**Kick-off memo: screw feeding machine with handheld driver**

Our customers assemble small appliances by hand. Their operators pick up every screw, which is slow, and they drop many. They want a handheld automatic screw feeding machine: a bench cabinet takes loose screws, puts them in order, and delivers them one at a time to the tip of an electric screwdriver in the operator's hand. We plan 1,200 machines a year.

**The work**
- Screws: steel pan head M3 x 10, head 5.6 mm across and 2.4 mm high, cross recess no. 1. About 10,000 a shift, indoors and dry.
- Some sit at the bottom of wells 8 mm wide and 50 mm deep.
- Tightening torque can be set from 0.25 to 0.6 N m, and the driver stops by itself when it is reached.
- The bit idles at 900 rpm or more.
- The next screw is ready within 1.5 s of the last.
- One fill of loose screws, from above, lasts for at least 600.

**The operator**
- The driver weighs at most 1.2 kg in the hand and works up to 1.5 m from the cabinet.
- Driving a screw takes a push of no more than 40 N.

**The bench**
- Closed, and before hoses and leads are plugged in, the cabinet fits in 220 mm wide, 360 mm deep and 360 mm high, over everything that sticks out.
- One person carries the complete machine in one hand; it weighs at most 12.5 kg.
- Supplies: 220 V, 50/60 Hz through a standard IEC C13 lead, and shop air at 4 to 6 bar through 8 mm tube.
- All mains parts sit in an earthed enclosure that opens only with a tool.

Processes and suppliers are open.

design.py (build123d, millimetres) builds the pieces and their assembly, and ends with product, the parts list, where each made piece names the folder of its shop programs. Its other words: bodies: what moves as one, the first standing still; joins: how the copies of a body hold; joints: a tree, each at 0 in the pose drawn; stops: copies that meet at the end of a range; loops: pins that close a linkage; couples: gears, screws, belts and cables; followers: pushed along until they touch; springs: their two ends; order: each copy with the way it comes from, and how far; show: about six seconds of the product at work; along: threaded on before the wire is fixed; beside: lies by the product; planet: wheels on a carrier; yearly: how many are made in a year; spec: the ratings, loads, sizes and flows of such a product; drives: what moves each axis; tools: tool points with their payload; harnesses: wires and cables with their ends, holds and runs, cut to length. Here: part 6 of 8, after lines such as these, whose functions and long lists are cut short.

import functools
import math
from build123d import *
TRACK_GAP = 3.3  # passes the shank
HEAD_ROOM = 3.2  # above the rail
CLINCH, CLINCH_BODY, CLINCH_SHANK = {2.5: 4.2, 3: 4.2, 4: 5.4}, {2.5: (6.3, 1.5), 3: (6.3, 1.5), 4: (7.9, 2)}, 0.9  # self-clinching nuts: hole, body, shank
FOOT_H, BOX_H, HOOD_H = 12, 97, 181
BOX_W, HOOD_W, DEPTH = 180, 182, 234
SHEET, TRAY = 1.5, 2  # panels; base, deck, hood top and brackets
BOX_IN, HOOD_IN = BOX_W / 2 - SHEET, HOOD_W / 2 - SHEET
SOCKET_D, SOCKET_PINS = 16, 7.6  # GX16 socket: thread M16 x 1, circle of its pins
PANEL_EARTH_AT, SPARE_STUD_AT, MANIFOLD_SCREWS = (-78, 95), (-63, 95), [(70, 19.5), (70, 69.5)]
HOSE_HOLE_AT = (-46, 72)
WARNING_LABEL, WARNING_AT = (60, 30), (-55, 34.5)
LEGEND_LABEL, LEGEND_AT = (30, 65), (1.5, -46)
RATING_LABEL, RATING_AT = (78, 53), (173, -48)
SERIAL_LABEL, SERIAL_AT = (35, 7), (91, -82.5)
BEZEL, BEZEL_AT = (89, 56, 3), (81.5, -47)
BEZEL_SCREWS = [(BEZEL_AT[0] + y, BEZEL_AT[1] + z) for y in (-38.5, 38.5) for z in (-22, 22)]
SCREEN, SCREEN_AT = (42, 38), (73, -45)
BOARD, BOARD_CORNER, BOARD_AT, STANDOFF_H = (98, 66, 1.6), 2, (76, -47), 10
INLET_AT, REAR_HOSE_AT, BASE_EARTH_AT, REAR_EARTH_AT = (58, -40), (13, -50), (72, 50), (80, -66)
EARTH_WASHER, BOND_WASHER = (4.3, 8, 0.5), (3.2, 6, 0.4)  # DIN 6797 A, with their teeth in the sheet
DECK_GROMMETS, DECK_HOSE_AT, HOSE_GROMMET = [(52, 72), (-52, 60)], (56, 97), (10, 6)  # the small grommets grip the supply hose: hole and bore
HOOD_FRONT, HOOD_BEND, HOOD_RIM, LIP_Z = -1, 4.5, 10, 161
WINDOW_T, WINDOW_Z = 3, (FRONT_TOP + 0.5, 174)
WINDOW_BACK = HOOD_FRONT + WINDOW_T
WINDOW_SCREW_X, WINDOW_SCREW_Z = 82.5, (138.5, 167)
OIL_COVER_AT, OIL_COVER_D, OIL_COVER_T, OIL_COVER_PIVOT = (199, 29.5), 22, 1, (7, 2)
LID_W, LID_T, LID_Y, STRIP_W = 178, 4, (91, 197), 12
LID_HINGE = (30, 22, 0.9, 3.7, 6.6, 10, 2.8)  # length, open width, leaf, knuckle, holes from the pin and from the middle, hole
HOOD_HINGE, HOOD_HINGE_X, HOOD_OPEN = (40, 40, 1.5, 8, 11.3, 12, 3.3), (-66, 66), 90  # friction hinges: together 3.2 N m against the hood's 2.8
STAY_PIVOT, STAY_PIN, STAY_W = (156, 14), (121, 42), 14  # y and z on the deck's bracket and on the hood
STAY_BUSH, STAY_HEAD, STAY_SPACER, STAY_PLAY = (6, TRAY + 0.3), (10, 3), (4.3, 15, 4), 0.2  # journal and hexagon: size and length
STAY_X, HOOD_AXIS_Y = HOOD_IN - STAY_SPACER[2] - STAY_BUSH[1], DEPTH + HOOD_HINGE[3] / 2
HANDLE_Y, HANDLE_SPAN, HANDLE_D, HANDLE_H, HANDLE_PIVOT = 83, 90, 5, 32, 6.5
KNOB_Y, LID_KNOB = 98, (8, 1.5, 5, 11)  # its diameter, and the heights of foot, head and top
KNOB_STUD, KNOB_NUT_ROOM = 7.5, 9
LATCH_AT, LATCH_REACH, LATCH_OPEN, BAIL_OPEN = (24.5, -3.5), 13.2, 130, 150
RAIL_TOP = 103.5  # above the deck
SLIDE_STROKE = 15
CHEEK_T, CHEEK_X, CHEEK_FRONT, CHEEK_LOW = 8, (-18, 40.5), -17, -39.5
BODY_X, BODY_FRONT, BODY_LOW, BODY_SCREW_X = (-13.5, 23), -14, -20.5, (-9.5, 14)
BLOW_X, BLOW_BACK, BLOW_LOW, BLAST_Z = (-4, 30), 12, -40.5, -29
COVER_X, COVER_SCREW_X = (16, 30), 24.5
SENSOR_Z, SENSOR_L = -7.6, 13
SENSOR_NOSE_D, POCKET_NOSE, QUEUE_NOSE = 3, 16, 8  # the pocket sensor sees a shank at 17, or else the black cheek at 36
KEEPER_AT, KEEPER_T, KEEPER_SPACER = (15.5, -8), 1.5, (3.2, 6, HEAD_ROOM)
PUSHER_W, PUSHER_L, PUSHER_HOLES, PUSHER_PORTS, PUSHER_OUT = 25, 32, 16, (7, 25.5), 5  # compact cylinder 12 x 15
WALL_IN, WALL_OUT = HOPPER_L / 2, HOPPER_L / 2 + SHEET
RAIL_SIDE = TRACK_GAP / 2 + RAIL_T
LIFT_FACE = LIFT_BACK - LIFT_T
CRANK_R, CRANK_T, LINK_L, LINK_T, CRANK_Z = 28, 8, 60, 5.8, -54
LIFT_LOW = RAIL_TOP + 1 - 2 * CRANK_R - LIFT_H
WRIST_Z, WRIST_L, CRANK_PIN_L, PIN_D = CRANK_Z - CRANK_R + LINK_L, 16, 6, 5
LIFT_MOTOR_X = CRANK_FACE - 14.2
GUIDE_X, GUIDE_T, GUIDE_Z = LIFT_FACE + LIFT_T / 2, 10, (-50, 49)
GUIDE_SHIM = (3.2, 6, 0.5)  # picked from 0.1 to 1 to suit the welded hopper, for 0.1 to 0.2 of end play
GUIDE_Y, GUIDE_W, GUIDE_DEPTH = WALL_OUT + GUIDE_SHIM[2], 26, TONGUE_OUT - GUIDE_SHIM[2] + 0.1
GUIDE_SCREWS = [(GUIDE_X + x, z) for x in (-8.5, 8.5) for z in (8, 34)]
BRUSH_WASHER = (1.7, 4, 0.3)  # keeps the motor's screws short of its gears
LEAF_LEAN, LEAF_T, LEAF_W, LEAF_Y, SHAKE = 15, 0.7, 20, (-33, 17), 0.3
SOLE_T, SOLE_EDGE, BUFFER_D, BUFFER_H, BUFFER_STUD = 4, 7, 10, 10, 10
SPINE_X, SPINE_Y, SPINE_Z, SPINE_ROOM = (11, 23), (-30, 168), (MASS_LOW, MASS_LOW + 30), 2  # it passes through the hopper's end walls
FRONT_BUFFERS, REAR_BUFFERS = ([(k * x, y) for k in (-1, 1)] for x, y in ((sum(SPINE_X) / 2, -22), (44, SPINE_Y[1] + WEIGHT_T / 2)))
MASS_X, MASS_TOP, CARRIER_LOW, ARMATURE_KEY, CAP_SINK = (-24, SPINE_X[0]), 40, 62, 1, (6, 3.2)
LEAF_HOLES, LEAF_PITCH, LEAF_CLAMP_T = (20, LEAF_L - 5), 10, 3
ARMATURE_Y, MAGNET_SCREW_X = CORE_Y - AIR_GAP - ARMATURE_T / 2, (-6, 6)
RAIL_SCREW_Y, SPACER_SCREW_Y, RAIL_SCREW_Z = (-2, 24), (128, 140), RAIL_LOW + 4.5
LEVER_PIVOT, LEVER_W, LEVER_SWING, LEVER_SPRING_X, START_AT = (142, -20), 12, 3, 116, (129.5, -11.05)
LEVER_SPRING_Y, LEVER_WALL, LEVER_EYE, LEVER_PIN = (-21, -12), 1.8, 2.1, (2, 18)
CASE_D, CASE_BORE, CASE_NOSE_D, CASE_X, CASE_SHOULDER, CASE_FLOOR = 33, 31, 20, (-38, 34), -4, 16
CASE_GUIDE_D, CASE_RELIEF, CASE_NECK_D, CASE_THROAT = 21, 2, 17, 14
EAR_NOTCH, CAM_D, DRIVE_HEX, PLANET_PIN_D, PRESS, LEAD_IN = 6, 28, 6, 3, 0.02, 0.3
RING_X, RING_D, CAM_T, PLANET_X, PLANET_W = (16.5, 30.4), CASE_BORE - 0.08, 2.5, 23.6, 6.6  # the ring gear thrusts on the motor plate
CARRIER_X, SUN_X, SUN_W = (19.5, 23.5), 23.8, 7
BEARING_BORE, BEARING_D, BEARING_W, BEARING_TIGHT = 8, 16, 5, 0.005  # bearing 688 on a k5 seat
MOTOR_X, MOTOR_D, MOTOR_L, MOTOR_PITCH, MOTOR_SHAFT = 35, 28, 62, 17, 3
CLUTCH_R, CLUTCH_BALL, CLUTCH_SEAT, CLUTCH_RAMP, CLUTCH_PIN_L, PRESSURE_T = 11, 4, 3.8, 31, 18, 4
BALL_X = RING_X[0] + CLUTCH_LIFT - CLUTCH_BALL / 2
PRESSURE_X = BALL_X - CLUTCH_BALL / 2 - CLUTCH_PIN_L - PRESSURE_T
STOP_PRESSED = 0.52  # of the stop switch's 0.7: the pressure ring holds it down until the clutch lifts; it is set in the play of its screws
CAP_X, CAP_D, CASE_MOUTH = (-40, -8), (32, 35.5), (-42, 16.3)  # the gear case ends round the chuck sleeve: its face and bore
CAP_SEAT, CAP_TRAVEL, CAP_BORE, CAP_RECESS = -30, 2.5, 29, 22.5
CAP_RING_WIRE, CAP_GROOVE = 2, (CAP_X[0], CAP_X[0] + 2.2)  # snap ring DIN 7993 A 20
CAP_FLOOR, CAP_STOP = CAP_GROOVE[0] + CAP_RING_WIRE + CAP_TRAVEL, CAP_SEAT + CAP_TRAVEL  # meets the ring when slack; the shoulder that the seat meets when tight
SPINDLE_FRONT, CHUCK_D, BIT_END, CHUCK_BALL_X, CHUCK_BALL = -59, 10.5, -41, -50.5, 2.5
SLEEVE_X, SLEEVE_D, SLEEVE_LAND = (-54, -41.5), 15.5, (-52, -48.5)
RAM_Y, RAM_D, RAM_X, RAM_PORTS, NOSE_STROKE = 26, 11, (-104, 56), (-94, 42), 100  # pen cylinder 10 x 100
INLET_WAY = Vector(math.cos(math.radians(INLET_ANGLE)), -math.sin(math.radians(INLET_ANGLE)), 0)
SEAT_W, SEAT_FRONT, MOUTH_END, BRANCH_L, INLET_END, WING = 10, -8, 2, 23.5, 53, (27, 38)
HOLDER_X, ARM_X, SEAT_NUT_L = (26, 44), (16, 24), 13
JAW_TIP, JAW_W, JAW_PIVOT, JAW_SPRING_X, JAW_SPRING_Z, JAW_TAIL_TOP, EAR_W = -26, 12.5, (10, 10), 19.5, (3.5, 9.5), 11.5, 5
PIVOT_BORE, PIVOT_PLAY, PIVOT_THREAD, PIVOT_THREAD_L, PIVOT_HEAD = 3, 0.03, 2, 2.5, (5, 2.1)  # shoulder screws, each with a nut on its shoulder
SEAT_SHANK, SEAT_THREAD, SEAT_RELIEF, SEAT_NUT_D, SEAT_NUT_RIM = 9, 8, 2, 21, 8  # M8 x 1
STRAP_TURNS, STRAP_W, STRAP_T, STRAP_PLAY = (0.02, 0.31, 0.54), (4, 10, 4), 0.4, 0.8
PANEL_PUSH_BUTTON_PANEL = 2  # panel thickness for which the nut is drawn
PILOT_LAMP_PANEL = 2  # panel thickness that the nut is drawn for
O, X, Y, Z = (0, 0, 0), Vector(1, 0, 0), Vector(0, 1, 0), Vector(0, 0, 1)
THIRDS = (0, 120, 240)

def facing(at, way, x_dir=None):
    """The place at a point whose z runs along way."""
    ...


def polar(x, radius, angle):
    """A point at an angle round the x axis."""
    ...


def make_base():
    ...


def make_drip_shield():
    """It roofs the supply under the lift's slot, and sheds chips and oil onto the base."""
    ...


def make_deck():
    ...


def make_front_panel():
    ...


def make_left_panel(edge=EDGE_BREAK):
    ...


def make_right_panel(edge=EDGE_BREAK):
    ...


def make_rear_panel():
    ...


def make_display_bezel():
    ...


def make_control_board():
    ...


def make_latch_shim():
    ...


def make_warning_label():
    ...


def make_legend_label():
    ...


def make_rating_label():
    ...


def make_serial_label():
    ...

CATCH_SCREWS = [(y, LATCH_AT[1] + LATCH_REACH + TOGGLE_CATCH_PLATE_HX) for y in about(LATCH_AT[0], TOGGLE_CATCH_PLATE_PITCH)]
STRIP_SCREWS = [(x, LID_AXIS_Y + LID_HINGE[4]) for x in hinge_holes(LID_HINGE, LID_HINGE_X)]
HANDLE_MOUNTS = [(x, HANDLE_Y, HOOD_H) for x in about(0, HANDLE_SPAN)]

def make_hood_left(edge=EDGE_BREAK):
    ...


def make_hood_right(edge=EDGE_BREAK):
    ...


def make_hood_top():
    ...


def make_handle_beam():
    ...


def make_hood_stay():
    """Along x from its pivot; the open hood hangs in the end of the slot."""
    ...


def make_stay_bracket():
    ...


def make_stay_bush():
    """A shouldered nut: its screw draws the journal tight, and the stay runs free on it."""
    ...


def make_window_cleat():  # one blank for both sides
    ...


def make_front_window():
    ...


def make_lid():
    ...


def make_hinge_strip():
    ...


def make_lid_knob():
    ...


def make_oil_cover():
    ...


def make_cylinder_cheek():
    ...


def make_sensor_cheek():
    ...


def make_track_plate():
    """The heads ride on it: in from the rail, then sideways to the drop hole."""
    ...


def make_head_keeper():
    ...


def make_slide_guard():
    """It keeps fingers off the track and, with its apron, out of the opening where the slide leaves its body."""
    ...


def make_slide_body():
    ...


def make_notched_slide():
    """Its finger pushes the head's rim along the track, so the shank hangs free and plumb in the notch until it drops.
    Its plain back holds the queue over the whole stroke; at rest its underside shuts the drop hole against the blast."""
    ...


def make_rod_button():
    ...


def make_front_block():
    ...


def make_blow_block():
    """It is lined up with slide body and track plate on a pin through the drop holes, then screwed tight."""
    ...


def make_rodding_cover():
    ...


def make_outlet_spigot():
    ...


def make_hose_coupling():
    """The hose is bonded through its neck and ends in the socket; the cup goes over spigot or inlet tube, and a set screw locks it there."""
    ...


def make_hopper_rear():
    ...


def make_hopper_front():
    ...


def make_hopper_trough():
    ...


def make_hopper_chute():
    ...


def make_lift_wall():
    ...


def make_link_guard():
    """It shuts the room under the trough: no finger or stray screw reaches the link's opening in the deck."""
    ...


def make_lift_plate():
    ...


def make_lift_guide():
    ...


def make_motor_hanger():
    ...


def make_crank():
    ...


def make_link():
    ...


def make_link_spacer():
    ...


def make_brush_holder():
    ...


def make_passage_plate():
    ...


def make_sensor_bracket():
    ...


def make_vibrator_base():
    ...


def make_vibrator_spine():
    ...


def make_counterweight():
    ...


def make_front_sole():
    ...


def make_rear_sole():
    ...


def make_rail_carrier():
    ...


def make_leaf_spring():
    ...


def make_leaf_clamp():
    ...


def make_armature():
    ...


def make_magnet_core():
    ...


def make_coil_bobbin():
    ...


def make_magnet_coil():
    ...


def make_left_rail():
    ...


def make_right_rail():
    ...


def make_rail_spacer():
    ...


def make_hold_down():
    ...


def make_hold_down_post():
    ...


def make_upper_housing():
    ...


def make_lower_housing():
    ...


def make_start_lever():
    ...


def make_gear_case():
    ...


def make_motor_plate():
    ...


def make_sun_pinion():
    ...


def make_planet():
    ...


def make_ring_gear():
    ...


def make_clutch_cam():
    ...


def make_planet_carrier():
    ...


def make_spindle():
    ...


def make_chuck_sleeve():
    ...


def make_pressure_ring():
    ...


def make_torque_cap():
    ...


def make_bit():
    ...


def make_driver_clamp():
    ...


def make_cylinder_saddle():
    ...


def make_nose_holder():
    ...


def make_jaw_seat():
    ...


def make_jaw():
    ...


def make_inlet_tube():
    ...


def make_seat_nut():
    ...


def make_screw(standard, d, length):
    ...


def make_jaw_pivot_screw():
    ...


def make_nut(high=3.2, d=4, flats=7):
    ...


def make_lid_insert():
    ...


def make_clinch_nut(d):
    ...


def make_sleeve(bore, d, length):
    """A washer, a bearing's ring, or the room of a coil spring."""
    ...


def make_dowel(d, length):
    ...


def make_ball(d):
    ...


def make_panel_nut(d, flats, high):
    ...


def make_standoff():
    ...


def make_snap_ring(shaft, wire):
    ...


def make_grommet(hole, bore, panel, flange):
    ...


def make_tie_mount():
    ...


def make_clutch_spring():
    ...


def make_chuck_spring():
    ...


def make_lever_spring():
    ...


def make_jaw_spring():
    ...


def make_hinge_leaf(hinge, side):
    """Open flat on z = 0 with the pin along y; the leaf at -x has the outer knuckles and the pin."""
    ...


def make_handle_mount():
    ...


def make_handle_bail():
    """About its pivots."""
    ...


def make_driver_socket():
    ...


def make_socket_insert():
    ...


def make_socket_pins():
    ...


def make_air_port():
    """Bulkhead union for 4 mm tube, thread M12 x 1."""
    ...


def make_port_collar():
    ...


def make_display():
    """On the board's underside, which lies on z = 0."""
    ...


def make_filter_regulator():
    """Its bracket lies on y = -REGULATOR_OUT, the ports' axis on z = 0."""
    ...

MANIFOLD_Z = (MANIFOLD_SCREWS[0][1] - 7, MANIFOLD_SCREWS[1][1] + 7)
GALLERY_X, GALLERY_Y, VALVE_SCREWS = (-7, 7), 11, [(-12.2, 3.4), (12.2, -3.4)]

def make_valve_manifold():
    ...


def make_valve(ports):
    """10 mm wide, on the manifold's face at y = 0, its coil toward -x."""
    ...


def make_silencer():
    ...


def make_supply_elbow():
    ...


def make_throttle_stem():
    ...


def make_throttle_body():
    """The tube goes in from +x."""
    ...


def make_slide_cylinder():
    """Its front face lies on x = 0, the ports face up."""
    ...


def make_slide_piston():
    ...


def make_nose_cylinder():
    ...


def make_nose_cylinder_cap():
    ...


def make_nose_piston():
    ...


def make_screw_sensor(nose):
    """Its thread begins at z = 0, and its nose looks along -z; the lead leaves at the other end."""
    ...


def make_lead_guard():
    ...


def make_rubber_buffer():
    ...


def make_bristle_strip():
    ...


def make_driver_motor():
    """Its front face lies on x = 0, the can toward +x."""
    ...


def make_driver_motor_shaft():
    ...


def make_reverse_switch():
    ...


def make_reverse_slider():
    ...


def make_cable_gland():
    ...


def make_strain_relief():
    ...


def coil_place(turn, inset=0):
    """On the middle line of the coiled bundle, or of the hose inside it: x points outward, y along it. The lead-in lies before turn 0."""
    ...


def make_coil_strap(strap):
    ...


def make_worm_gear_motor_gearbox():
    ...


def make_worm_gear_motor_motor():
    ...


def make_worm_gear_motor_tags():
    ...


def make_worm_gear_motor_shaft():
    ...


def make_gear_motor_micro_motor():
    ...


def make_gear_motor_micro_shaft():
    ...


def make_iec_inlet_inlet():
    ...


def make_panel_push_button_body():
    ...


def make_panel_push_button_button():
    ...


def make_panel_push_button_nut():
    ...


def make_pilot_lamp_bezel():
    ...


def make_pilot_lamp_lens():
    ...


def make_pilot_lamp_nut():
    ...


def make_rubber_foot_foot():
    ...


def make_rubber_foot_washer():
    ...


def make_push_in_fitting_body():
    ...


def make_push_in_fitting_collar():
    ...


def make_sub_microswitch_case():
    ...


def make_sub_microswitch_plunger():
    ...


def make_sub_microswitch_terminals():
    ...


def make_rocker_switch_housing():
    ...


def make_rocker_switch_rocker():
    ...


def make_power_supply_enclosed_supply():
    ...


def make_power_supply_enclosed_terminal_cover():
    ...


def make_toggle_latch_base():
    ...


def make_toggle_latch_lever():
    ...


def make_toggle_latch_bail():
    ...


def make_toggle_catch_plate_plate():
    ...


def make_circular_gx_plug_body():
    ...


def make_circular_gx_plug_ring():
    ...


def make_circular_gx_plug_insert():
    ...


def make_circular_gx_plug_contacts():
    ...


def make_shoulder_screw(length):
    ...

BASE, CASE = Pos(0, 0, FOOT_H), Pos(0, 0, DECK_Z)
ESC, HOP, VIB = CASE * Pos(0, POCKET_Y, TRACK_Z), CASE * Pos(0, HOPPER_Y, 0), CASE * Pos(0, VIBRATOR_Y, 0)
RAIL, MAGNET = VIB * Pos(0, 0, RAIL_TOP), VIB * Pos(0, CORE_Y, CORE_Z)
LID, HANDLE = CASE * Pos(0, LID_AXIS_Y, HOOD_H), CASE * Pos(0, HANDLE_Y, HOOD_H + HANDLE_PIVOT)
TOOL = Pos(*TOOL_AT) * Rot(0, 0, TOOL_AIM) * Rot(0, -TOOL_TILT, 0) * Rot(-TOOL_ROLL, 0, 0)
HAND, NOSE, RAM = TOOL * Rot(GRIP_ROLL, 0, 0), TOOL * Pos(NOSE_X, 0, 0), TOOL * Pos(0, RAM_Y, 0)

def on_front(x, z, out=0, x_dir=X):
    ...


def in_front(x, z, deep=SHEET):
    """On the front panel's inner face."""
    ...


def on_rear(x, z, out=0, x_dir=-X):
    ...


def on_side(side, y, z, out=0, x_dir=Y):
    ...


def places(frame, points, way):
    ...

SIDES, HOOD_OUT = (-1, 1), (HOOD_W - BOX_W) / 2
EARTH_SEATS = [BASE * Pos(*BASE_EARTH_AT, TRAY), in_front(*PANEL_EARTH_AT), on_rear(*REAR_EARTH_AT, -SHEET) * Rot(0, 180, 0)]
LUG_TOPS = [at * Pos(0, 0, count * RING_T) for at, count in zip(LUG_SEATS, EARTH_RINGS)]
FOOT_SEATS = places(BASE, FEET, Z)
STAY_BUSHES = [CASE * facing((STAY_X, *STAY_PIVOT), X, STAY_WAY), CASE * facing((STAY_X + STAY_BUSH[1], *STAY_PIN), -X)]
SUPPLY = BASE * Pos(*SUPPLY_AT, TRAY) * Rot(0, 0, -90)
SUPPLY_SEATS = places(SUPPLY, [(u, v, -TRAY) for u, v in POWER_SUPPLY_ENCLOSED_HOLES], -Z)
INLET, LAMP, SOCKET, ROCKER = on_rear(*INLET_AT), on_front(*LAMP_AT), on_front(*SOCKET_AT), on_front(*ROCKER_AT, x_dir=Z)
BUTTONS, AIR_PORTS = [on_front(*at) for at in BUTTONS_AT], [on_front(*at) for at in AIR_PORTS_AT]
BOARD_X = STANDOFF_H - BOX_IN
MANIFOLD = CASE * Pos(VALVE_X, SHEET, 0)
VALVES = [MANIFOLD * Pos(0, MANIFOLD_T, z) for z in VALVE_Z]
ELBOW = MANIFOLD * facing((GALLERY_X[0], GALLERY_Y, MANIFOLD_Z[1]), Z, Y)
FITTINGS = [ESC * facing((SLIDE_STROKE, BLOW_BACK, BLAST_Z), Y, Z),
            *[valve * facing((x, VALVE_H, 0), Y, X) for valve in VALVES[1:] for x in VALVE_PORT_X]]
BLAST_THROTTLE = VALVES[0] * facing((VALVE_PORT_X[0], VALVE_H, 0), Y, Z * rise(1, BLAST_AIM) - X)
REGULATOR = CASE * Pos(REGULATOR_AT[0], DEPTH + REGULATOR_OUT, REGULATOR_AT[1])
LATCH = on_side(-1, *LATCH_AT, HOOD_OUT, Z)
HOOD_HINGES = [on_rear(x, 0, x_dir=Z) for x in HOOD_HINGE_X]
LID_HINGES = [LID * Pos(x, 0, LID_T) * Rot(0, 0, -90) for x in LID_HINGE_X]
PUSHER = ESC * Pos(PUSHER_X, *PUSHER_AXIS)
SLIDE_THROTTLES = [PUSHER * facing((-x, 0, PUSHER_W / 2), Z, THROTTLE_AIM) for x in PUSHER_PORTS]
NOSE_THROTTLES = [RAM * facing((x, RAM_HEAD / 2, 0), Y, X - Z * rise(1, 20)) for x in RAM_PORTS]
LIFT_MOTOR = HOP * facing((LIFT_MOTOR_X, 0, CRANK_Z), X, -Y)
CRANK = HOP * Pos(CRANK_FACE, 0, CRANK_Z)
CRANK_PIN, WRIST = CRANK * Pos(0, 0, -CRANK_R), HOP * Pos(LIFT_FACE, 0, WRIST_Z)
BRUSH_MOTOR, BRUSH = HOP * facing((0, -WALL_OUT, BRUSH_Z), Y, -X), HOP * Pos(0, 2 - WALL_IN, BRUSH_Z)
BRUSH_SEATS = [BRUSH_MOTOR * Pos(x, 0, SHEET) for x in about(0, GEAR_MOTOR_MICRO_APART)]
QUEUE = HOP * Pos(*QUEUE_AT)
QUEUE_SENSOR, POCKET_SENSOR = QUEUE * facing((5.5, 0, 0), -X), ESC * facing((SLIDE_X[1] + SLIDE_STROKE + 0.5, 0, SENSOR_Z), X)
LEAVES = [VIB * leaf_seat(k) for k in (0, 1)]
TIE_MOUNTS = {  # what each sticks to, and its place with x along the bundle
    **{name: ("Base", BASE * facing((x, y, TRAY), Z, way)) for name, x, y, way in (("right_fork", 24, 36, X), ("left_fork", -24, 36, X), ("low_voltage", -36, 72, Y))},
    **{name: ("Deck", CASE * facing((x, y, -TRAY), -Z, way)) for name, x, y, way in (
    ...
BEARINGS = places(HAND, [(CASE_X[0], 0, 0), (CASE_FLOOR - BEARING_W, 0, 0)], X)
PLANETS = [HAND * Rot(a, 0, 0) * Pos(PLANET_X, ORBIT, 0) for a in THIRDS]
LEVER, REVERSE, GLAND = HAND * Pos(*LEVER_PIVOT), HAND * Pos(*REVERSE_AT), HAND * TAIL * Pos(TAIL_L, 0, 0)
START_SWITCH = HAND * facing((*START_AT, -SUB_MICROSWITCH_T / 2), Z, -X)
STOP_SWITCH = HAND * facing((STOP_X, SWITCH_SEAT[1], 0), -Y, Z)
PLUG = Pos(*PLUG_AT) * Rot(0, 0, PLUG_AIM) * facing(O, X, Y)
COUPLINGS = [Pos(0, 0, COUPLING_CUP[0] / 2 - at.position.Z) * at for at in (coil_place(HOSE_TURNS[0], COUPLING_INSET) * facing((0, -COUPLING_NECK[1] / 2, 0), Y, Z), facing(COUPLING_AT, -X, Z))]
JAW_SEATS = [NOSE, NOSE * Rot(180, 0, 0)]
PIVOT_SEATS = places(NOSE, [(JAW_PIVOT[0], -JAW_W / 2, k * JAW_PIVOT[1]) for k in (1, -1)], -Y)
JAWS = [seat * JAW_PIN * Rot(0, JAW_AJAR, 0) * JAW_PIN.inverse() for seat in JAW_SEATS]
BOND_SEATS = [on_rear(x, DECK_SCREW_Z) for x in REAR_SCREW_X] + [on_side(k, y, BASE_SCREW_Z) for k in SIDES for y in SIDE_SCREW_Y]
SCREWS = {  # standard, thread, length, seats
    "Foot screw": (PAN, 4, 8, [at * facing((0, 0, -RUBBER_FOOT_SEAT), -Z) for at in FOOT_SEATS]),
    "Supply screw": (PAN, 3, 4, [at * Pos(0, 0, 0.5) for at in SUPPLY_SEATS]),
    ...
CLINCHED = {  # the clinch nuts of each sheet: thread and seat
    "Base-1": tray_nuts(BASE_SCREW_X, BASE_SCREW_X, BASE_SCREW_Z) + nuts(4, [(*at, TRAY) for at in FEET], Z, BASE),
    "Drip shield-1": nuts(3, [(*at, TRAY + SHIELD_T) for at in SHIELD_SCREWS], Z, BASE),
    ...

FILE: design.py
CLINCH_SEATS = {d: [(sheet, at) for sheet, seats in CLINCHED.items() for thread, at in seats if thread == d] for d in CLINCH}


def screws(name):
    *size, seats = SCREWS[name]
    return [seat * make_screw(*size) for seat in seats]


if __name__ == "__main__":
    foot, foot_washer, nut, thin_nut = make_rubber_foot_foot(), make_rubber_foot_washer(), make_nut(), make_nut(2)
    button_body, button_cap, button_nut = make_panel_push_button_body(), make_panel_push_button_button(), make_panel_push_button_nut()
    air_port, port_nut, port_collar = make_air_port(), make_panel_nut(12, 14, 4), make_port_collar()
    fitting, fitting_collar, cylinder_valve = make_push_in_fitting_body(), make_push_in_fitting_collar(), make_valve(2)
    throttle_stem, throttle_body = make_throttle_stem(), make_throttle_body()
    tie_mount, deck_grommet, earth_washer = make_tie_mount(), make_grommet(25, 19, TRAY, 31), make_sleeve(*EARTH_WASHER)
    standoff, supply_washer, cleat, handle_mount = make_standoff(), make_sleeve(3.2, 7, 0.5), make_window_cleat(), make_handle_mount()
    hood_leaves, lid_leaves = ([make_hinge_leaf(hinge, side) for side in SIDES] for hinge in (HOOD_HINGE, LID_HINGE))
    guide, leaf_spring, leaf_clamp = make_lift_guide(), make_leaf_spring(), make_leaf_clamp()
    inner_ring, outer_ring, planet, planet_pin = make_sleeve(BEARING_BORE, 10.96, BEARING_W), make_sleeve(11, BEARING_D, BEARING_W), make_planet(), make_dowel(PLANET_PIN_D, 10)
    clutch_ball, clutch_pin, jaw, jaw_spring = make_ball(CLUTCH_BALL), make_dowel(CLUTCH_BALL, CLUTCH_PIN_L), make_jaw(), make_jaw_spring()
    clinch_nuts, lid_insert, bond_washer = {d: make_clinch_nut(d) for d in CLINCH}, make_lid_insert(), make_sleeve(*BOND_WASHER)
    small_nut, catch_nut, guide_shim, coupling = make_nut(2.4, 3, 5.5), make_nut(2, 2.5, 5), make_sleeve(*GUIDE_SHIM), make_hose_coupling()
    stay_bush, pivot_screw, pivot_nut = make_stay_bush(), make_jaw_pivot_screw(), make_nut(1.6, PIVOT_THREAD, 4)
    switch_case, switch_plunger, switch_tags = make_sub_microswitch_case(), make_sub_microswitch_plunger(), make_sub_microswitch_terminals()

    assembly = Compound(children=[
        BASE * make_base(),  # Base-1
        CASE * make_deck(),  # Deck-1
        CASE * make_front_panel(),  # Front panel-1
        CASE * Pos(-BOX_W / 2, 0, 0) * make_left_panel(),  # Left panel-1
        CASE * Pos(BOX_IN, 0, 0) * make_right_panel(),  # Right panel-1
        CASE * Pos(0, DEPTH - SHEET, 0) * make_rear_panel(),  # Rear panel-1
        *[at * clinch_nuts[2.5] for _, at in CLINCH_SEATS[2.5]],  # Small clinch nut
        *[at * clinch_nuts[3] for _, at in CLINCH_SEATS[3]],  # Clinch nut
        *[at * clinch_nuts[4] for _, at in CLINCH_SEATS[4]],  # Large clinch nut
        *[at * bond_washer for at in BOND_SEATS],  # Bonding washer
        *[at * foot for at in FOOT_SEATS],  # Foot
        *[at * foot_washer for at in FOOT_SEATS],  # Foot washer
        *[CASE * Pos(*at) * deck_grommet for at in DECK_GROMMETS],  # Deck grommet
        on_front(*HOSE_HOLE_AT) * make_grommet(14, 8, SHEET, 18),  # Panel grommet-1
        on_rear(*REAR_HOSE_AT) * make_grommet(*HOSE_GROMMET, SHEET, 13),  # Rear hose grommet-1
        CASE * Pos(*DECK_HOSE_AT) * make_grommet(*HOSE_GROMMET, TRAY, 13),  # Deck hose grommet-1
        *[at * tie_mount for _, at in TIE_MOUNTS.values()],  # Tie mount
        on_front(*WARNING_AT) * make_warning_label(),  # Warning label-1
        on_front(*LEGEND_AT) * make_legend_label(),  # Legend label-1
        on_side(-1, *RATING_AT) * make_rating_label(),  # Rating label-1
        on_side(-1, *SERIAL_AT) * make_serial_label(),  # Serial label-1

        SUPPLY * make_power_supply_enclosed_supply(),  # Power supply-1
        SUPPLY * make_power_supply_enclosed_terminal_cover(),  # Terminal cover-1
        *[at * supply_washer for at in SUPPLY_SEATS],  # Supply washer
        BASE * Pos(0, 0, TRAY) * make_drip_shield(),  # Drip shield-1
        *[at * earth_washer for at in EARTH_SEATS],  # Earth washer
        *[at * Pos(0, 0, EARTH_WASHER[2]) * nut for at in EARTH_SEATS],  # Earth nut
        *[at * earth_washer for at in LUG_TOPS],  # Lug washer
        *[at * Pos(0, 0, EARTH_WASHER[2]) * nut for at in LUG_TOPS],  # Lug nut
        in_front(*SPARE_STUD_AT) * nut,  # Stud nut-1
        INLET * make_iec_inlet_inlet(),  # Mains inlet-1
        ROCKER * make_rocker_switch_housing(),  # Mains switch-1
        ROCKER * make_rocker_switch_rocker(),  # Mains rocker-1
        LAMP * make_pilot_lamp_bezel(),  # Lamp-1
        LAMP * make_pilot_lamp_lens(),  # Lamp lens-1
        LAMP * Pos(0, 0, PILOT_LAMP_PANEL - SHEET) * make_pilot_lamp_nut(),  # Lamp nut-1
        *[at * button_body for at in BUTTONS],  # Button body
        *[at * button_cap for at in BUTTONS],  # Button
        *[at * Pos(0, 0, PANEL_PUSH_BUTTON_PANEL - SHEET) * button_nut for at in BUTTONS],  # Button nut
        SOCKET * make_driver_socket(),  # Driver socket-1
        SOCKET * make_socket_insert(),  # Socket insert-1
        SOCKET * make_socket_pins(),  # Socket pins-1
        SOCKET * make_panel_nut(SOCKET_D, 19, 3),  # Socket nut-1
        CASE * Pos(-BOX_W / 2 - BEZEL[2], *BEZEL_AT) * make_display_bezel(),  # Display bezel-1
        *[CASE * facing((-BOX_IN, *at), X, Z) * standoff for at in BEZEL_SCREWS],  # Standoff
        CASE * facing((BOARD_X, *BOARD_AT), X, Y) * make_control_board(),  # Control board-1
        CASE * facing((BOARD_X, *SCREEN_AT), -X, Y) * make_display(),  # Display-1

        REGULATOR * make_filter_regulator(),  # Filter regulator-1
        MANIFOLD * make_valve_manifold(),  # Valve manifold-1
        VALVES[0] * make_valve(1),  # Blast valve-1
        BLAST_THROTTLE * throttle_stem,  # Blast throttle stem-1
        BLAST_THROTTLE * throttle_body,  # Blast throttle-1
        *[at * cylinder_valve for at in VALVES[1:]],  # Cylinder valve
        ELBOW * make_supply_elbow(),  # Supply elbow-1
        MANIFOLD * Pos(GALLERY_X[1], GALLERY_Y, MANIFOLD_Z[1]) * make_silencer(),  # Silencer-1
        *[at * fitting for at in FITTINGS],  # Fitting
        *[at * fitting_collar for at in FITTINGS],  # Fitting collar
        *[at * air_port for at in AIR_PORTS],  # Air port
        *[at * port_nut for at in AIR_PORTS],  # Air port nut
        AIR_PORTS[0] * Pos(0, 0, 6) * port_collar,  # Black port collar-1
        AIR_PORTS[1] * Pos(0, 0, 6) * port_collar,  # White port collar-1

        CASE * make_hood_top(),  # Hood top-1
        CASE * Pos(-HOOD_W / 2, 0, 0) * make_hood_left(),  # Hood left-1
        CASE * Pos(HOOD_W / 2, 0, 0) * make_hood_right(),  # Hood right-1
        CASE * Pos(0, HANDLE_Y, HOOD_H) * make_handle_beam(),  # Handle beam-1
        *[CASE * Pos(k * HOOD_IN, WINDOW_BACK, WINDOW_SCREW_Z[0]) * Rot(0, 90 + 90 * k, 0) * cleat for k in SIDES],  # Window cleat
        CASE * Pos(0, HOOD_FRONT, WINDOW_Z[0]) * make_front_window(),  # Front window-1
        CASE * Pos(-HOOD_W / 2, *OIL_COVER_AT) * make_oil_cover(),  # Oil cover-1
        *[CASE * Pos(*at) * handle_mount for at in HANDLE_MOUNTS],  # Handle mount
        *[at * Pos(0, 0, 2 * TRAY) * nut for at in places(CASE, HANDLE_MOUNTS, -Z)],  # Handle nut
        HANDLE * make_handle_bail(),  # Handle-1
        LID * make_lid(),  # Lid-1
        LID * make_hinge_strip(),  # Hinge strip-1
        CASE * Pos(0, KNOB_Y, HOOD_H + LID_T) * make_lid_knob(),  # Lid knob-1
        CASE * facing((0, KNOB_Y, HOOD_H), -Z) * small_nut,  # Knob nut-1
        *[LID * Pos(x, -LID_HINGE[4], LID_T) * lid_insert for x, _ in STRIP_SCREWS],  # Lid insert
        *[at * lid_leaves[0] for at in LID_HINGES],  # Lid hinge
        *[at * lid_leaves[1] for at in LID_HINGES],  # Lid hinge leaf
        *[at * hood_leaves[0] for at in HOOD_HINGES],  # Hood hinge
        *[at * hood_leaves[1] for at in HOOD_HINGES],  # Hood hinge leaf
        CASE * Pos(STAY_X, STAY_PIVOT[0], 0) * make_stay_bracket(),  # Stay bracket-1
        STAY_BUSHES[0] * Pos(0, 0, (STAY_BUSH[1] - TRAY) / 2) * make_hood_stay(),  # Hood stay-1
        *[at * stay_bush for at in STAY_BUSHES],  # Stay bush
        CASE * facing((HOOD_IN, *STAY_PIN), -X) * make_sleeve(*STAY_SPACER),  # Stay spacer-1
        LATCH * make_latch_shim(),  # Latch shim-1
        LATCH * make_toggle_latch_base(),  # Latch base-1
        LATCH * make_toggle_latch_lever(),  # Latch lever-1
        LATCH * make_toggle_latch_bail(),  # Latch bail-1
        LATCH * Pos(LATCH_REACH, 0, 0) * make_toggle_catch_plate_plate(),  # Catch plate-1
        *[CASE * facing((-HOOD_IN, *at), X) * catch_nut for at in CATCH_SCREWS],  # Catch nut

        ESC * Pos(CHEEK_X[0], 0, 0) * make_cylinder_cheek(),  # Cylinder cheek-1
        ESC * Pos(CHEEK_X[1], 0, 0) * make_sensor_cheek(),  # Sensor cheek-1
        ESC * make_slide_body(),  # Slide body-1
        ESC * make_notched_slide(),  # Notched slide-1
        ESC * make_track_plate(),  # Track plate-1
        ESC * Pos(*KEEPER_AT) * make_sleeve(*KEEPER_SPACER),  # Keeper spacer-1
        ESC * Pos(0, 0, KEEPER_SPACER[2]) * make_head_keeper(),  # Head keeper-1
        ESC * make_slide_guard(),  # Slide guard-1
        ESC * make_front_block(),  # Front block-1
        ESC * make_blow_block(),  # Blow block-1
        ESC * Pos(COVER_SCREW_X, BODY_FRONT, BLAST_Z) * make_rodding_cover(),  # Rodding cover-1
        ESC * Pos(SLIDE_STROKE, 0, BLOW_LOW) * make_outlet_spigot(),  # Outlet spigot-1
        PUSHER * make_slide_cylinder(),  # Slide cylinder-1
        PUSHER * make_slide_piston(),  # Slide piston-1
        PUSHER * Pos(PUSHER_OUT, 0, 0) * make_rod_button(),  # Rod button-1
        *[at * throttle_stem for at in SLIDE_THROTTLES],  # Slide throttle stem
        *[at * throttle_body for at in SLIDE_THROTTLES],  # Slide throttle
        POCKET_SENSOR * make_screw_sensor(POCKET_NOSE),  # Pocket sensor-1
        ESC * make_lead_guard(),  # Lead guard-1

        HOP * make_hopper_trough(),  # Hopper trough-1
        HOP * make_hopper_chute(),  # Hopper chute-1
        HOP * make_hopper_front(),  # Hopper front-1
        HOP * make_hopper_rear(),  # Hopper rear-1
        HOP * make_lift_wall(),  # Lift wall-1
        HOP * make_link_guard(),  # Link guard-1
        HOP * Pos(LIFT_FACE, 0, LIFT_LOW) * make_lift_plate(),  # Lift plate-1
        *[HOP * Pos(GUIDE_X, k * GUIDE_Y, 0) * Rot(0, 0, 90 - 90 * k) * guide for k in SIDES],  # Lift guide
        *[HOP * facing((x, k * WALL_OUT, z), Y * k) * guide_shim for k in SIDES for x, z in GUIDE_SCREWS],  # Guide shim
        *[HOP * facing((x, k * WALL_IN, z), Y * -k, Z) * small_nut for k in SIDES for x, z in GUIDE_SCREWS],  # Guide nut
        HOP * Pos(LIFT_MOTOR_X, 0, 0) * make_motor_hanger(),  # Motor hanger-1
        LIFT_MOTOR * make_worm_gear_motor_gearbox(),  # Lift gearbox-1
        LIFT_MOTOR * make_worm_gear_motor_motor(),  # Lift motor-1
        LIFT_MOTOR * make_worm_gear_motor_tags(),  # Lift motor tags-1
        LIFT_MOTOR * Rot(0, 0, -90) * make_worm_gear_motor_shaft(),  # Lift motor shaft-1
        CRANK * make_crank(),  # Crank-1
        CRANK_PIN * Rot(0, 90, 0) * make_shoulder_screw(CRANK_PIN_L),  # Crank pin-1
        CRANK_PIN * Pos((CRANK_PIN_L - LINK_T) / 2, 0, 0) * make_link(),  # Link-1
        WRIST * make_link_spacer(),  # Link spacer-1
        WRIST * Rot(0, -90, 0) * make_shoulder_screw(WRIST_L),  # Wrist pin-1
        BRUSH_MOTOR * make_gear_motor_micro_motor(),  # Brush motor-1
        BRUSH_MOTOR * make_gear_motor_micro_shaft(),  # Brush motor shaft-1
        *[at * make_sleeve(*BRUSH_WASHER) for at in BRUSH_SEATS],  # Brush washer
        BRUSH * make_brush_holder(),  # Brush holder-1
        BRUSH * make_bristle_strip(),  # Bristle strip-1
        HOP * Pos(0, -WALL_OUT, RAIL_TOP) * make_passage_plate(),  # Passage plate-1
        QUEUE * make_sensor_bracket(),  # Sensor bracket-1
        QUEUE_SENSOR * make_screw_sensor(QUEUE_NOSE),  # Queue sensor-1
        *[at * thin_nut for at in (QUEUE * facing(O, X), QUEUE * facing((-SHEET, 0, 0), -X), ESC * facing((CHEEK_X[1] - CHEEK_T / 2, 0, SENSOR_Z), -X, Y))],  # Sensor nut

        VIB * make_front_sole(),  # Front sole-1
        VIB * make_rear_sole(),  # Rear sole-1
        *[VIB * Pos(*at, SOLE_T) * make_rubber_buffer() for at in FRONT_BUFFERS + REAR_BUFFERS],  # Rubber buffer
        VIB * make_vibrator_base(),  # Vibrator base-1
        VIB * make_vibrator_spine(),  # Vibrator spine-1
        VIB * Pos(0, SPINE_Y[1], 0) * make_counterweight(),  # Counterweight-1
        MAGNET * make_magnet_core(),  # Magnet core-1
        MAGNET * make_coil_bobbin(),  # Coil bobbin-1
        MAGNET * make_magnet_coil(),  # Magnet coil-1
        VIB * Pos(0, ARMATURE_Y, CARRIER_LOW) * make_armature(),  # Armature-1
        *[at * leaf_spring for at in LEAVES],  # Leaf spring
        *[at * Pos(0, LEAF_T, z) * leaf_clamp for z in LEAF_HOLES for at in LEAVES],  # Leaf clamp
        VIB * make_rail_carrier(),  # Rail carrier-1
        RAIL * Pos(-RAIL_SIDE, 0, 0) * make_left_rail(),  # Left rail-1
        RAIL * Pos(TRACK_GAP / 2, 0, 0) * make_right_rail(),  # Right rail-1
        VIB * Pos(0, SPACER_SCREW_Y[0], RAIL_SCREW_Z) * make_rail_spacer(),  # Rail spacer-1
        RAIL * make_hold_down_post(),  # Hold-down post-1
        RAIL * Pos(0, 0, HEAD_ROOM) * make_hold_down(),  # Hold-down-1

        HAND * make_lower_housing(),  # Lower housing-1
        HAND * make_upper_housing(),  # Upper housing-1
        LEVER * make_start_lever(),  # Start lever-1
        LEVER * Pos(0, 0, -LEVER_PIN[1] / 2) * make_dowel(*LEVER_PIN),  # Lever pin-1
        HAND * facing((LEVER_SPRING_X, LEVER_SPRING_Y[0]), Y) * make_lever_spring(),  # Lever spring-1
        *[at * switch_case for at in (START_SWITCH, STOP_SWITCH)],  # Microswitch
        *[at * switch_plunger for at in (START_SWITCH, STOP_SWITCH * Pos(0, -STOP_PRESSED, 0))],  # Microswitch plunger
        *[at * switch_tags for at in (START_SWITCH, STOP_SWITCH)],  # Microswitch tags
        REVERSE * make_reverse_switch(),  # Reverse switch-1
        REVERSE * make_reverse_slider(),  # Reverse slider-1
        GLAND * make_cable_gland(),  # Cable gland-1
        GLAND * make_strain_relief(),  # Strain relief-1
        coil_place(STRAP_TURNS[0]) * make_coil_strap(0),  # Coil tie-1
        coil_place(STRAP_TURNS[1]) * make_coil_strap(1),  # Coil strap-1
        coil_place(STRAP_TURNS[2]) * make_coil_strap(2),  # Rear coil tie-1
        *[at * coupling for at in COUPLINGS],  # Hose coupling
        PLUG * make_circular_gx_plug_body(),  # Driver plug-1
        PLUG * make_circular_gx_plug_ring(),  # Plug ring-1
        PLUG * make_circular_gx_plug_insert(),  # Plug insert-1
        PLUG * make_circular_gx_plug_contacts(),  # Plug contacts-1
        HAND * Pos(MOTOR_X, 0, 0) * make_driver_motor(),  # Driver motor-1
        HAND * Pos(MOTOR_X, 0, 0) * make_driver_motor_shaft(),  # Driver motor shaft-1
        HAND * make_motor_plate(),  # Motor plate-1
        HAND * make_gear_case(),  # Gear case-1
        HAND * Pos(SUN_X, 0, 0) * make_sun_pinion(),  # Sun pinion-1
        *[at * planet for at in PLANETS],  # Planet
        *[at * facing((PLANET_W, 0, 0), -X) * planet_pin for at in PLANETS],  # Planet pin
        HAND * make_planet_carrier(),  # Planet carrier-1
        HAND * Pos(RING_X[0], 0, 0) * make_ring_gear(),  # Ring gear-1
        HAND * Pos(RING_X[0], 0, 0) * make_clutch_cam(),  # Clutch cam-1
        *[HAND * Pos(*polar(BALL_X, CLUTCH_R, a)) * clutch_ball for a in THIRDS],  # Clutch ball
        *[HAND * facing(polar(PRESSURE_X + PRESSURE_T, CLUTCH_R, a), X) * clutch_pin for a in THIRDS],  # Clutch pin
        HAND * Pos(PRESSURE_X, 0, 0) * make_pressure_ring(),  # Pressure ring-1
        HAND * facing((CAP_SEAT, 0, 0), X) * make_clutch_spring(),  # Clutch spring-1
        HAND * make_torque_cap(),  # Torque cap-1
        HAND * facing((CAP_GROOVE[0] + CAP_RING_WIRE / 2, 0, 0), X) * make_snap_ring(CASE_NOSE_D, CAP_RING_WIRE),  # Cap stop ring-1
        *[at * outer_ring for at in BEARINGS],  # Bearing outer ring

        *[at * inner_ring for at in BEARINGS],  # Bearing inner ring
        HAND * make_spindle(),  # Spindle-1
        HAND * make_chuck_sleeve(),  # Chuck sleeve-1
        HAND * facing((SLEEVE_LAND[1], 0, 0), X) * make_chuck_spring(),  # Chuck spring-1
        HAND * Pos(CHUCK_BALL_X, 0, (CHUCK_D - CHUCK_BALL) / 2) * make_ball(CHUCK_BALL),  # Chuck ball-1
        HAND * facing((SLEEVE_LAND[0] - 0.42, 0, 0), X) * make_snap_ring(CHUCK_D, 0.8),  # Snap ring-1
        HAND * Pos(BIT_END, 0, 0) * make_bit(),  # Bit-1

        TOOL * make_driver_clamp(),  # Driver clamp-1
        RAM * make_cylinder_saddle(),  # Cylinder saddle-1
        RAM * make_nose_cylinder(),  # Nose cylinder-1
        RAM * make_nose_cylinder_cap(),  # Nose cylinder cap-1
        RAM * make_nose_piston(),  # Nose piston-1
        *[at * throttle_stem for at in NOSE_THROTTLES],  # Nose throttle stem
        NOSE_THROTTLES[0] * throttle_body,  # Front nose throttle-1
        NOSE_THROTTLES[1] * throttle_body,  # Rear nose throttle-1
        *[NOSE * facing((x, RAM_Y, 0), way) * nut for x, way in ((ARM_X[1], X), (ARM_X[0] - 1, -X))],  # Rod nut
        NOSE * facing((ARM_X[0], RAM_Y, 0), -X) * make_sleeve(4.3, 12, 1),  # Rod washer-1
        NOSE * make_nose_holder(),  # Nose holder-1
        NOSE * make_jaw_seat(),  # Jaw seat-1
        NOSE * Pos(HOLDER_X[1], 0, 0) * make_seat_nut(),  # Seat nut-1
        NOSE * facing(INLET_WAY * BRANCH_L, INLET_WAY) * make_inlet_tube(),  # Inlet tube-1
        *[at * jaw for at in JAWS],  # Jaw
        *[at * pivot_screw for at in PIVOT_SEATS],  # Jaw pivot screw
        *[at * facing((0, 0, -JAW_W), -Z) * pivot_nut for at in PIVOT_SEATS],  # Jaw pivot nut
        *[at * Pos(JAW_SPRING_X, 0, JAW_SPRING_Z[0]) * jaw_spring for at in JAW_SEATS],  # Jaw spring

        *screws("Foot screw"),  # Foot screw
        *screws("Supply screw"),  # Supply screw
        *screws("Shield screw"),  # Shield screw
        *screws("Base earth stud"),  # Base earth stud
        *screws("Panel earth stud"),  # Panel earth stud
        *screws("Spare stud"),  # Spare stud
        *screws("Rear earth stud"),  # Rear earth stud
        *screws("Manifold screw"),  # Manifold screw
        *screws("Valve screw"),  # Valve screw
        *screws("Front screw"),  # Front screw
        *screws("Rear screw"),  # Rear screw
        *screws("Side screw"),  # Side screw
        *screws("Bracket screw"),  # Bracket screw
        *screws("Stay pivot screw"),  # Stay pivot screw
        *screws("Stay pin screw"),  # Stay pin screw
        *screws("Regulator screw"),  # Regulator screw
        *screws("Bezel screw"),  # Bezel screw
        *screws("Board screw"),  # Board screw
        *screws("Latch screw"),  # Latch screw
        *screws("Catch screw"),  # Catch screw
        *screws("Box hinge screw"),  # Box hinge screw
        *screws("Hood hinge screw"),  # Hood hinge screw
        *screws("Left hood screw"),  # Left hood screw
        *screws("Right hood screw"),  # Right hood screw
        *screws("Window screw"),  # Window screw
        *screws("Oil cover screw"),  # Oil cover screw
        *screws("Strip screw"),  # Strip screw
        *screws("Lid screw"),  # Lid screw
        *screws("Cheek screw"),  # Cheek screw
        *screws("Slide stop screw"),  # Slide stop screw
        *screws("Track screw"),  # Track screw
        *screws("Slide guard screw"),  # Slide guard screw
        *screws("Front block screw"),  # Front block screw
        *screws("Blow block screw"),  # Blow block screw
        *screws("Rodding screw"),  # Rodding screw
        *screws("Cylinder screw"),  # Cylinder screw
        *screws("Hopper screw"),  # Hopper screw
        *screws("Hanger screw"),  # Hanger screw
        *screws("Guide screw"),  # Guide screw
        *screws("Lift motor screw"),  # Lift motor screw
        *screws("Crank set screw"),  # Crank set screw
        *screws("Brush motor screw"),  # Brush motor screw
        *screws("Brush set screw"),  # Brush set screw
        *screws("Gate screw"),  # Gate screw
        *screws("Front buffer screw"),  # Front buffer screw
        *screws("Rear buffer screw"),  # Rear buffer screw
        *screws("Sole screw"),  # Sole screw
        *screws("Spine screw"),  # Spine screw
        *screws("Counterweight screw"),  # Counterweight screw
        *screws("Lower leaf screw"),  # Lower leaf screw
        *screws("Upper leaf screw"),  # Upper leaf screw
        *screws("Core screw"),  # Core screw
        *screws("Armature screw"),  # Armature screw
        *screws("Rail screw"),  # Rail screw
        *screws("Post screw"),  # Post screw
        *screws("Hold-down screw"),  # Hold-down screw
        *screws("Housing screw"),  # Housing screw
        *screws("Tappet screw"),  # Tappet screw
        *screws("Driver motor screw"),  # Driver motor screw
        *screws("Plate set screw"),  # Plate set screw
        *screws("Stop switch screw"),  # Stop switch screw
        *screws("Cap lock screw"),  # Cap lock screw
        *screws("Clamp set screw"),  # Clamp set screw
        *screws("Saddle screw"),  # Saddle screw
        *screws("Cylinder cap screw"),  # Cylinder cap screw
        *screws("Inlet set screw"),  # Inlet set screw
        *screws("Coupling set screw"),  # Coupling set screw
        *screws("Jaw spring screw"),  # Jaw spring screw
    ])


# ================================================================ the product
def spot(frame, *point):
    """A point of a module, in the product's frame."""
    return [round(v, 4) for v in (frame * Pos(Vector(*point))).position]


def aim(frame, way):
    return [round(v, 6) for v in (frame * Pos(way)).position - frame.position]


def one(*names):
    return [f"{name}-1" for name in names]


def many(count, *names):
    return [f"{name}-{k + 1}" for name in names for k in range(count)]


def every(*names):
    """All copies of these screws."""
    return [copy for name in names for copy in many(len(SCREWS[name][3]), name)]


def made(material, finish, *names, **more):
    return {name: {"folder": name.lower().replace(" ", "_").replace("-", "_"), "material": material, "finish": finish, **more} for name in names}


def unit(sold_as, *parts):
    """The parts of a bought unit: name, material, finish, grams and threads."""
    return {name: {"bought": sold_as, "material": material, "finish": finish, "grams": grams, **({"threads": threads} if threads else {})}
            for name, material, finish, grams, *threads in parts}


def male(d, pitch, start, way, length):
    return {"male": True, "d": d, "pitch": pitch, "from": list(Vector(start)), "to": list(Vector(start) + way * length)}


def female(*thread):
    return {**male(*thread), "male": False}


def joint(name, kind, on, frame, at, way, span=None, **more):
    """A joint that moves the body of the same name."""
    return {"name": name, "type": kind, "on": on, "moves": name, "at": spot(frame, *at), "axis": aim(frame, way), **({"range": list(span)} if span else {}), **more}


def put(copies, way=None, travel=0, frame=CASE, **more):
    return {"put": copies, **({"from": aim(frame, way), "travel": travel} if way else {}), **more}


def group(name, *steps):
    return {"group": name, "steps": list(steps)}


def stick_on(carrier):
    """A step for each tie mount of that piece."""
    return [put([f"Tie mount-{k + 1}"], Z, 20, at) for k, (on, at) in enumerate(TIE_MOUNTS.values()) if on == carrier]


def clinched(*sheets):
    """These copies, and the nuts in them."""
    return [*sheets, *[copy for copy, sheet, _ in CLINCH_NUTS if sheet in sheets]]


def with_nuts(sheet):
    """The steps that lay a sheet down and press its nuts in, one for each direction."""
    steps = {}
    for copy, _, seat in (nut for nut in CLINCH_NUTS if nut[1] == sheet):
        steps.setdefault(tuple(aim(seat, Z)), put([], Z, 3, seat))["put"].append(copy)
    return [put([sheet]), *steps.values()]


def screw_in(*names):
    """A step for each direction that these screws come from."""
    steps = {}
    for name in names:
        for copy, seat in zip(every(name), SCREWS[name][3]):
            steps.setdefault((name, *aim(seat, Z)), put([], Z, SCREWS[name][2] + 4, seat))["put"].append(copy)
    return steps.values()


def guide_steps(k):
    """The steps that bolt the front (0) or rear (1) lift guide on, with its shims on its screws."""
    out, (bolts, shims, guide_nuts) = Y * SIDES[k], (many(8, name)[4 * k:4 * k + 4] for name in ("Guide screw", "Guide shim", "Guide nut"))
    return [group(f"guide {k + 1}", put([f"Lift guide-{k + 1}"]), put(bolts, out, 20), put(shims, -out, 10)), put([f"@guide {k + 1}"], out, 20), put(guide_nuts, -out, 8)]


BLACK, SMOKED, ANODISED, TEAL = "#1c1f21 paint", "#0c0b0c plastic", "black anodised", "#276472 plastic"
STAINLESS, BRIGHT = "stainless steel 304", "stainless steel"
SHAKE_WAY = Vector(polar(0, 1, 180 - LEAF_LEAN))
CLINCH_NAMES = {2.5: "Small clinch nut", 3: "Clinch nut", 4: "Large clinch nut"}
CLINCH_NUTS = [(f"{name}-{k + 1}", sheet, at) for d, name in CLINCH_NAMES.items() for k, (sheet, at) in enumerate(CLINCH_SEATS[d])]
STRAPS = ("Coil tie", "Coil strap", "Rear coil tie")

PIECES = {
    **made("steel DC01", BLACK, "Base", "Deck", "Front panel", "Left panel", "Right panel", "Rear panel", "Hood top", "Hood left", "Hood right",
           "Handle beam", "Window cleat", "Motor hanger", "Latch shim"),
    **made("steel DC01", "zinc steel", "Hood stay", "Stay bracket", "Drip shield"),
    **made("acrylic", SMOKED, "Front window", "Lid", "Hinge strip", "Display bezel"),
    **made("stainless steel 303", BRIGHT, "Lid knob", threads=[male(3, 0.5, O, -Z, KNOB_STUD)]),
    **made("FR4", "green plastic", "Control board"),
    **made(STAINLESS, BRIGHT, "Oil cover", "Rodding cover", "Hopper trough", "Hopper chute", "Hopper front", "Hopper rear", "Lift wall", "Link guard", "Passage plate",
           "Sensor bracket", "Hold-down", "Head keeper", "Slide guard"),
    **made("stainless steel 420", BRIGHT, "Track plate", "Notched slide", "Left rail", "Right rail", "Jaw"),
    **made("stainless steel 420", BRIGHT, "Jaw seat", threads=[male(SEAT_THREAD, 1, (HOLDER_X[1], 0, 0), X, SEAT_NUT_L)]),
    **made("stainless steel 303", BRIGHT, "Seat nut", threads=[female(SEAT_THREAD, 1, O, X, SEAT_NUT_L)]),
    **made("stainless steel 303", BRIGHT, "Outlet spigot", "Rod button", "Inlet tube", "Stay bush"),
    **made("aluminium 6061-T6", ANODISED, "Cylinder cheek", "Sensor cheek", "Front block", "Blow block", "Driver clamp", "Cylinder saddle", "Nose holder"),
    **made("aluminium 6061-T6", ANODISED, "Torque cap", threads=[female(CASE_NOSE_D, 1, (CAP_FLOOR, 0, 0), X, CAP_SEAT - CAP_FLOOR)]),
    **made("alloy steel 42CrMo4", "blackened steel", "Gear case", threads=[male(CASE_NOSE_D, 1, (CASE_MOUTH[0], 0, 0), X, CAP_STOP - CASE_RELIEF - CASE_MOUTH[0])]),
    **made("aluminium 6061-T6", "aluminium", "Slide body"),  # hard anodised, for the dry slide
    **made("aluminium 6061-T6", "aluminium", "Vibrator base", "Vibrator spine", "Rail carrier", "Rail spacer", "Hold-down post", "Brush holder", "Hose coupling"),
    **made("aluminium 5052-H32", "aluminium", "Front sole", "Rear sole"),
    **made("mild steel S235", "nickel", "Lift plate"),
    **made("mild steel S235", "zinc steel", "Crank", "Counterweight", "Armature", "Leaf clamp"),
    **made("acetal (POM)", "white plastic", "Lift guide", "Link", "Link spacer"),
    **made("spring steel", "blackened steel", "Leaf spring", "Clutch spring", "Chuck spring", "Lever spring", "Jaw spring"),
    **made("electrical steel M400-50A", "steel", "Magnet core"),
    **made("PA12", "black plastic", "Coil bobbin"),
    **made("copper winding", "copper", "Magnet coil"),
    **made("ABS", TEAL, "Lower housing", "Upper housing", "Start lever"),
    **made("alloy steel 42CrMo4", "steel", "Sun pinion", "Ring gear", "Planet carrier", "Clutch cam", "Pressure ring", "Motor plate"),
    **made("phosphor bronze", "bronze", "Planet"),
    **made("alloy steel 42CrMo4", "nickel", "Spindle", "Chuck sleeve"),

    **{name: {"bought": f"{standard} {'' if standard == 'TAPPING' else 'M'}{d}x{length}", "finish": BRIGHT} for name, (standard, d, length, _) in SCREWS.items()},
    **unit("set screw M3 x 6 with a brass tip", ("Cap lock screw", "alloy steel 12.9", "blackened steel", 0.25, male(3, 0.5, O, -Z, 6))),
    **{name: {"bought": "ISO4032 M4", "finish": BRIGHT} for name in ("Earth nut", "Lug nut", "Stud nut", "Handle nut", "Rod nut")},
    **{name: {"bought": "ISO4032 M3"} for name in ("Knob nut", "Guide nut")},
    "Catch nut": {"bought": "ISO4032 M2.5"},
    **{name: {"bought": f"CLINCH M{d}"} for d, name in CLINCH_NAMES.items()},
    "Lid insert": {"bought": "INSERT M2.5x4"},
    "Jaw pivot nut": {"bought": "ISO4032 M2", "finish": BRIGHT},
    "Sensor nut": {"bought": "ISO4035 M4"},
    "Supply washer": {"bought": "ISO7089 M3"},
    **unit("plain washer for M1.6, 1.7 x 4 x 0.3", ("Brush washer", STAINLESS, BRIGHT, 0.02)),
    "Lever pin": {"bought": "ISO2338 2x18"},
    **unit(f"hardened dowel pin ISO 8734, {PLANET_PIN_D} x 10", ("Planet pin", "bearing steel 100Cr6", "steel", 0.55)),
    **unit(f"hardened dowel pin ISO 8734, {CLUTCH_BALL} x {CLUTCH_PIN_L}", ("Clutch pin", "bearing steel 100Cr6", "steel", 1.75)),
    "Clutch ball": {"bought": f"BALL {CLUTCH_BALL}"},
    "Chuck ball": {"bought": f"BALL {CHUCK_BALL}"},
    "Bearing outer ring": {"bought": "BEARING 688"},
    "Bearing inner ring": {"bought": "BEARING 688"},
    "Snap ring": {"bought": "wire snap ring for a 10.5 shaft, wire 0.8", "material": "spring steel", "finish": "steel", "grams": 0.12, "flexible": True},
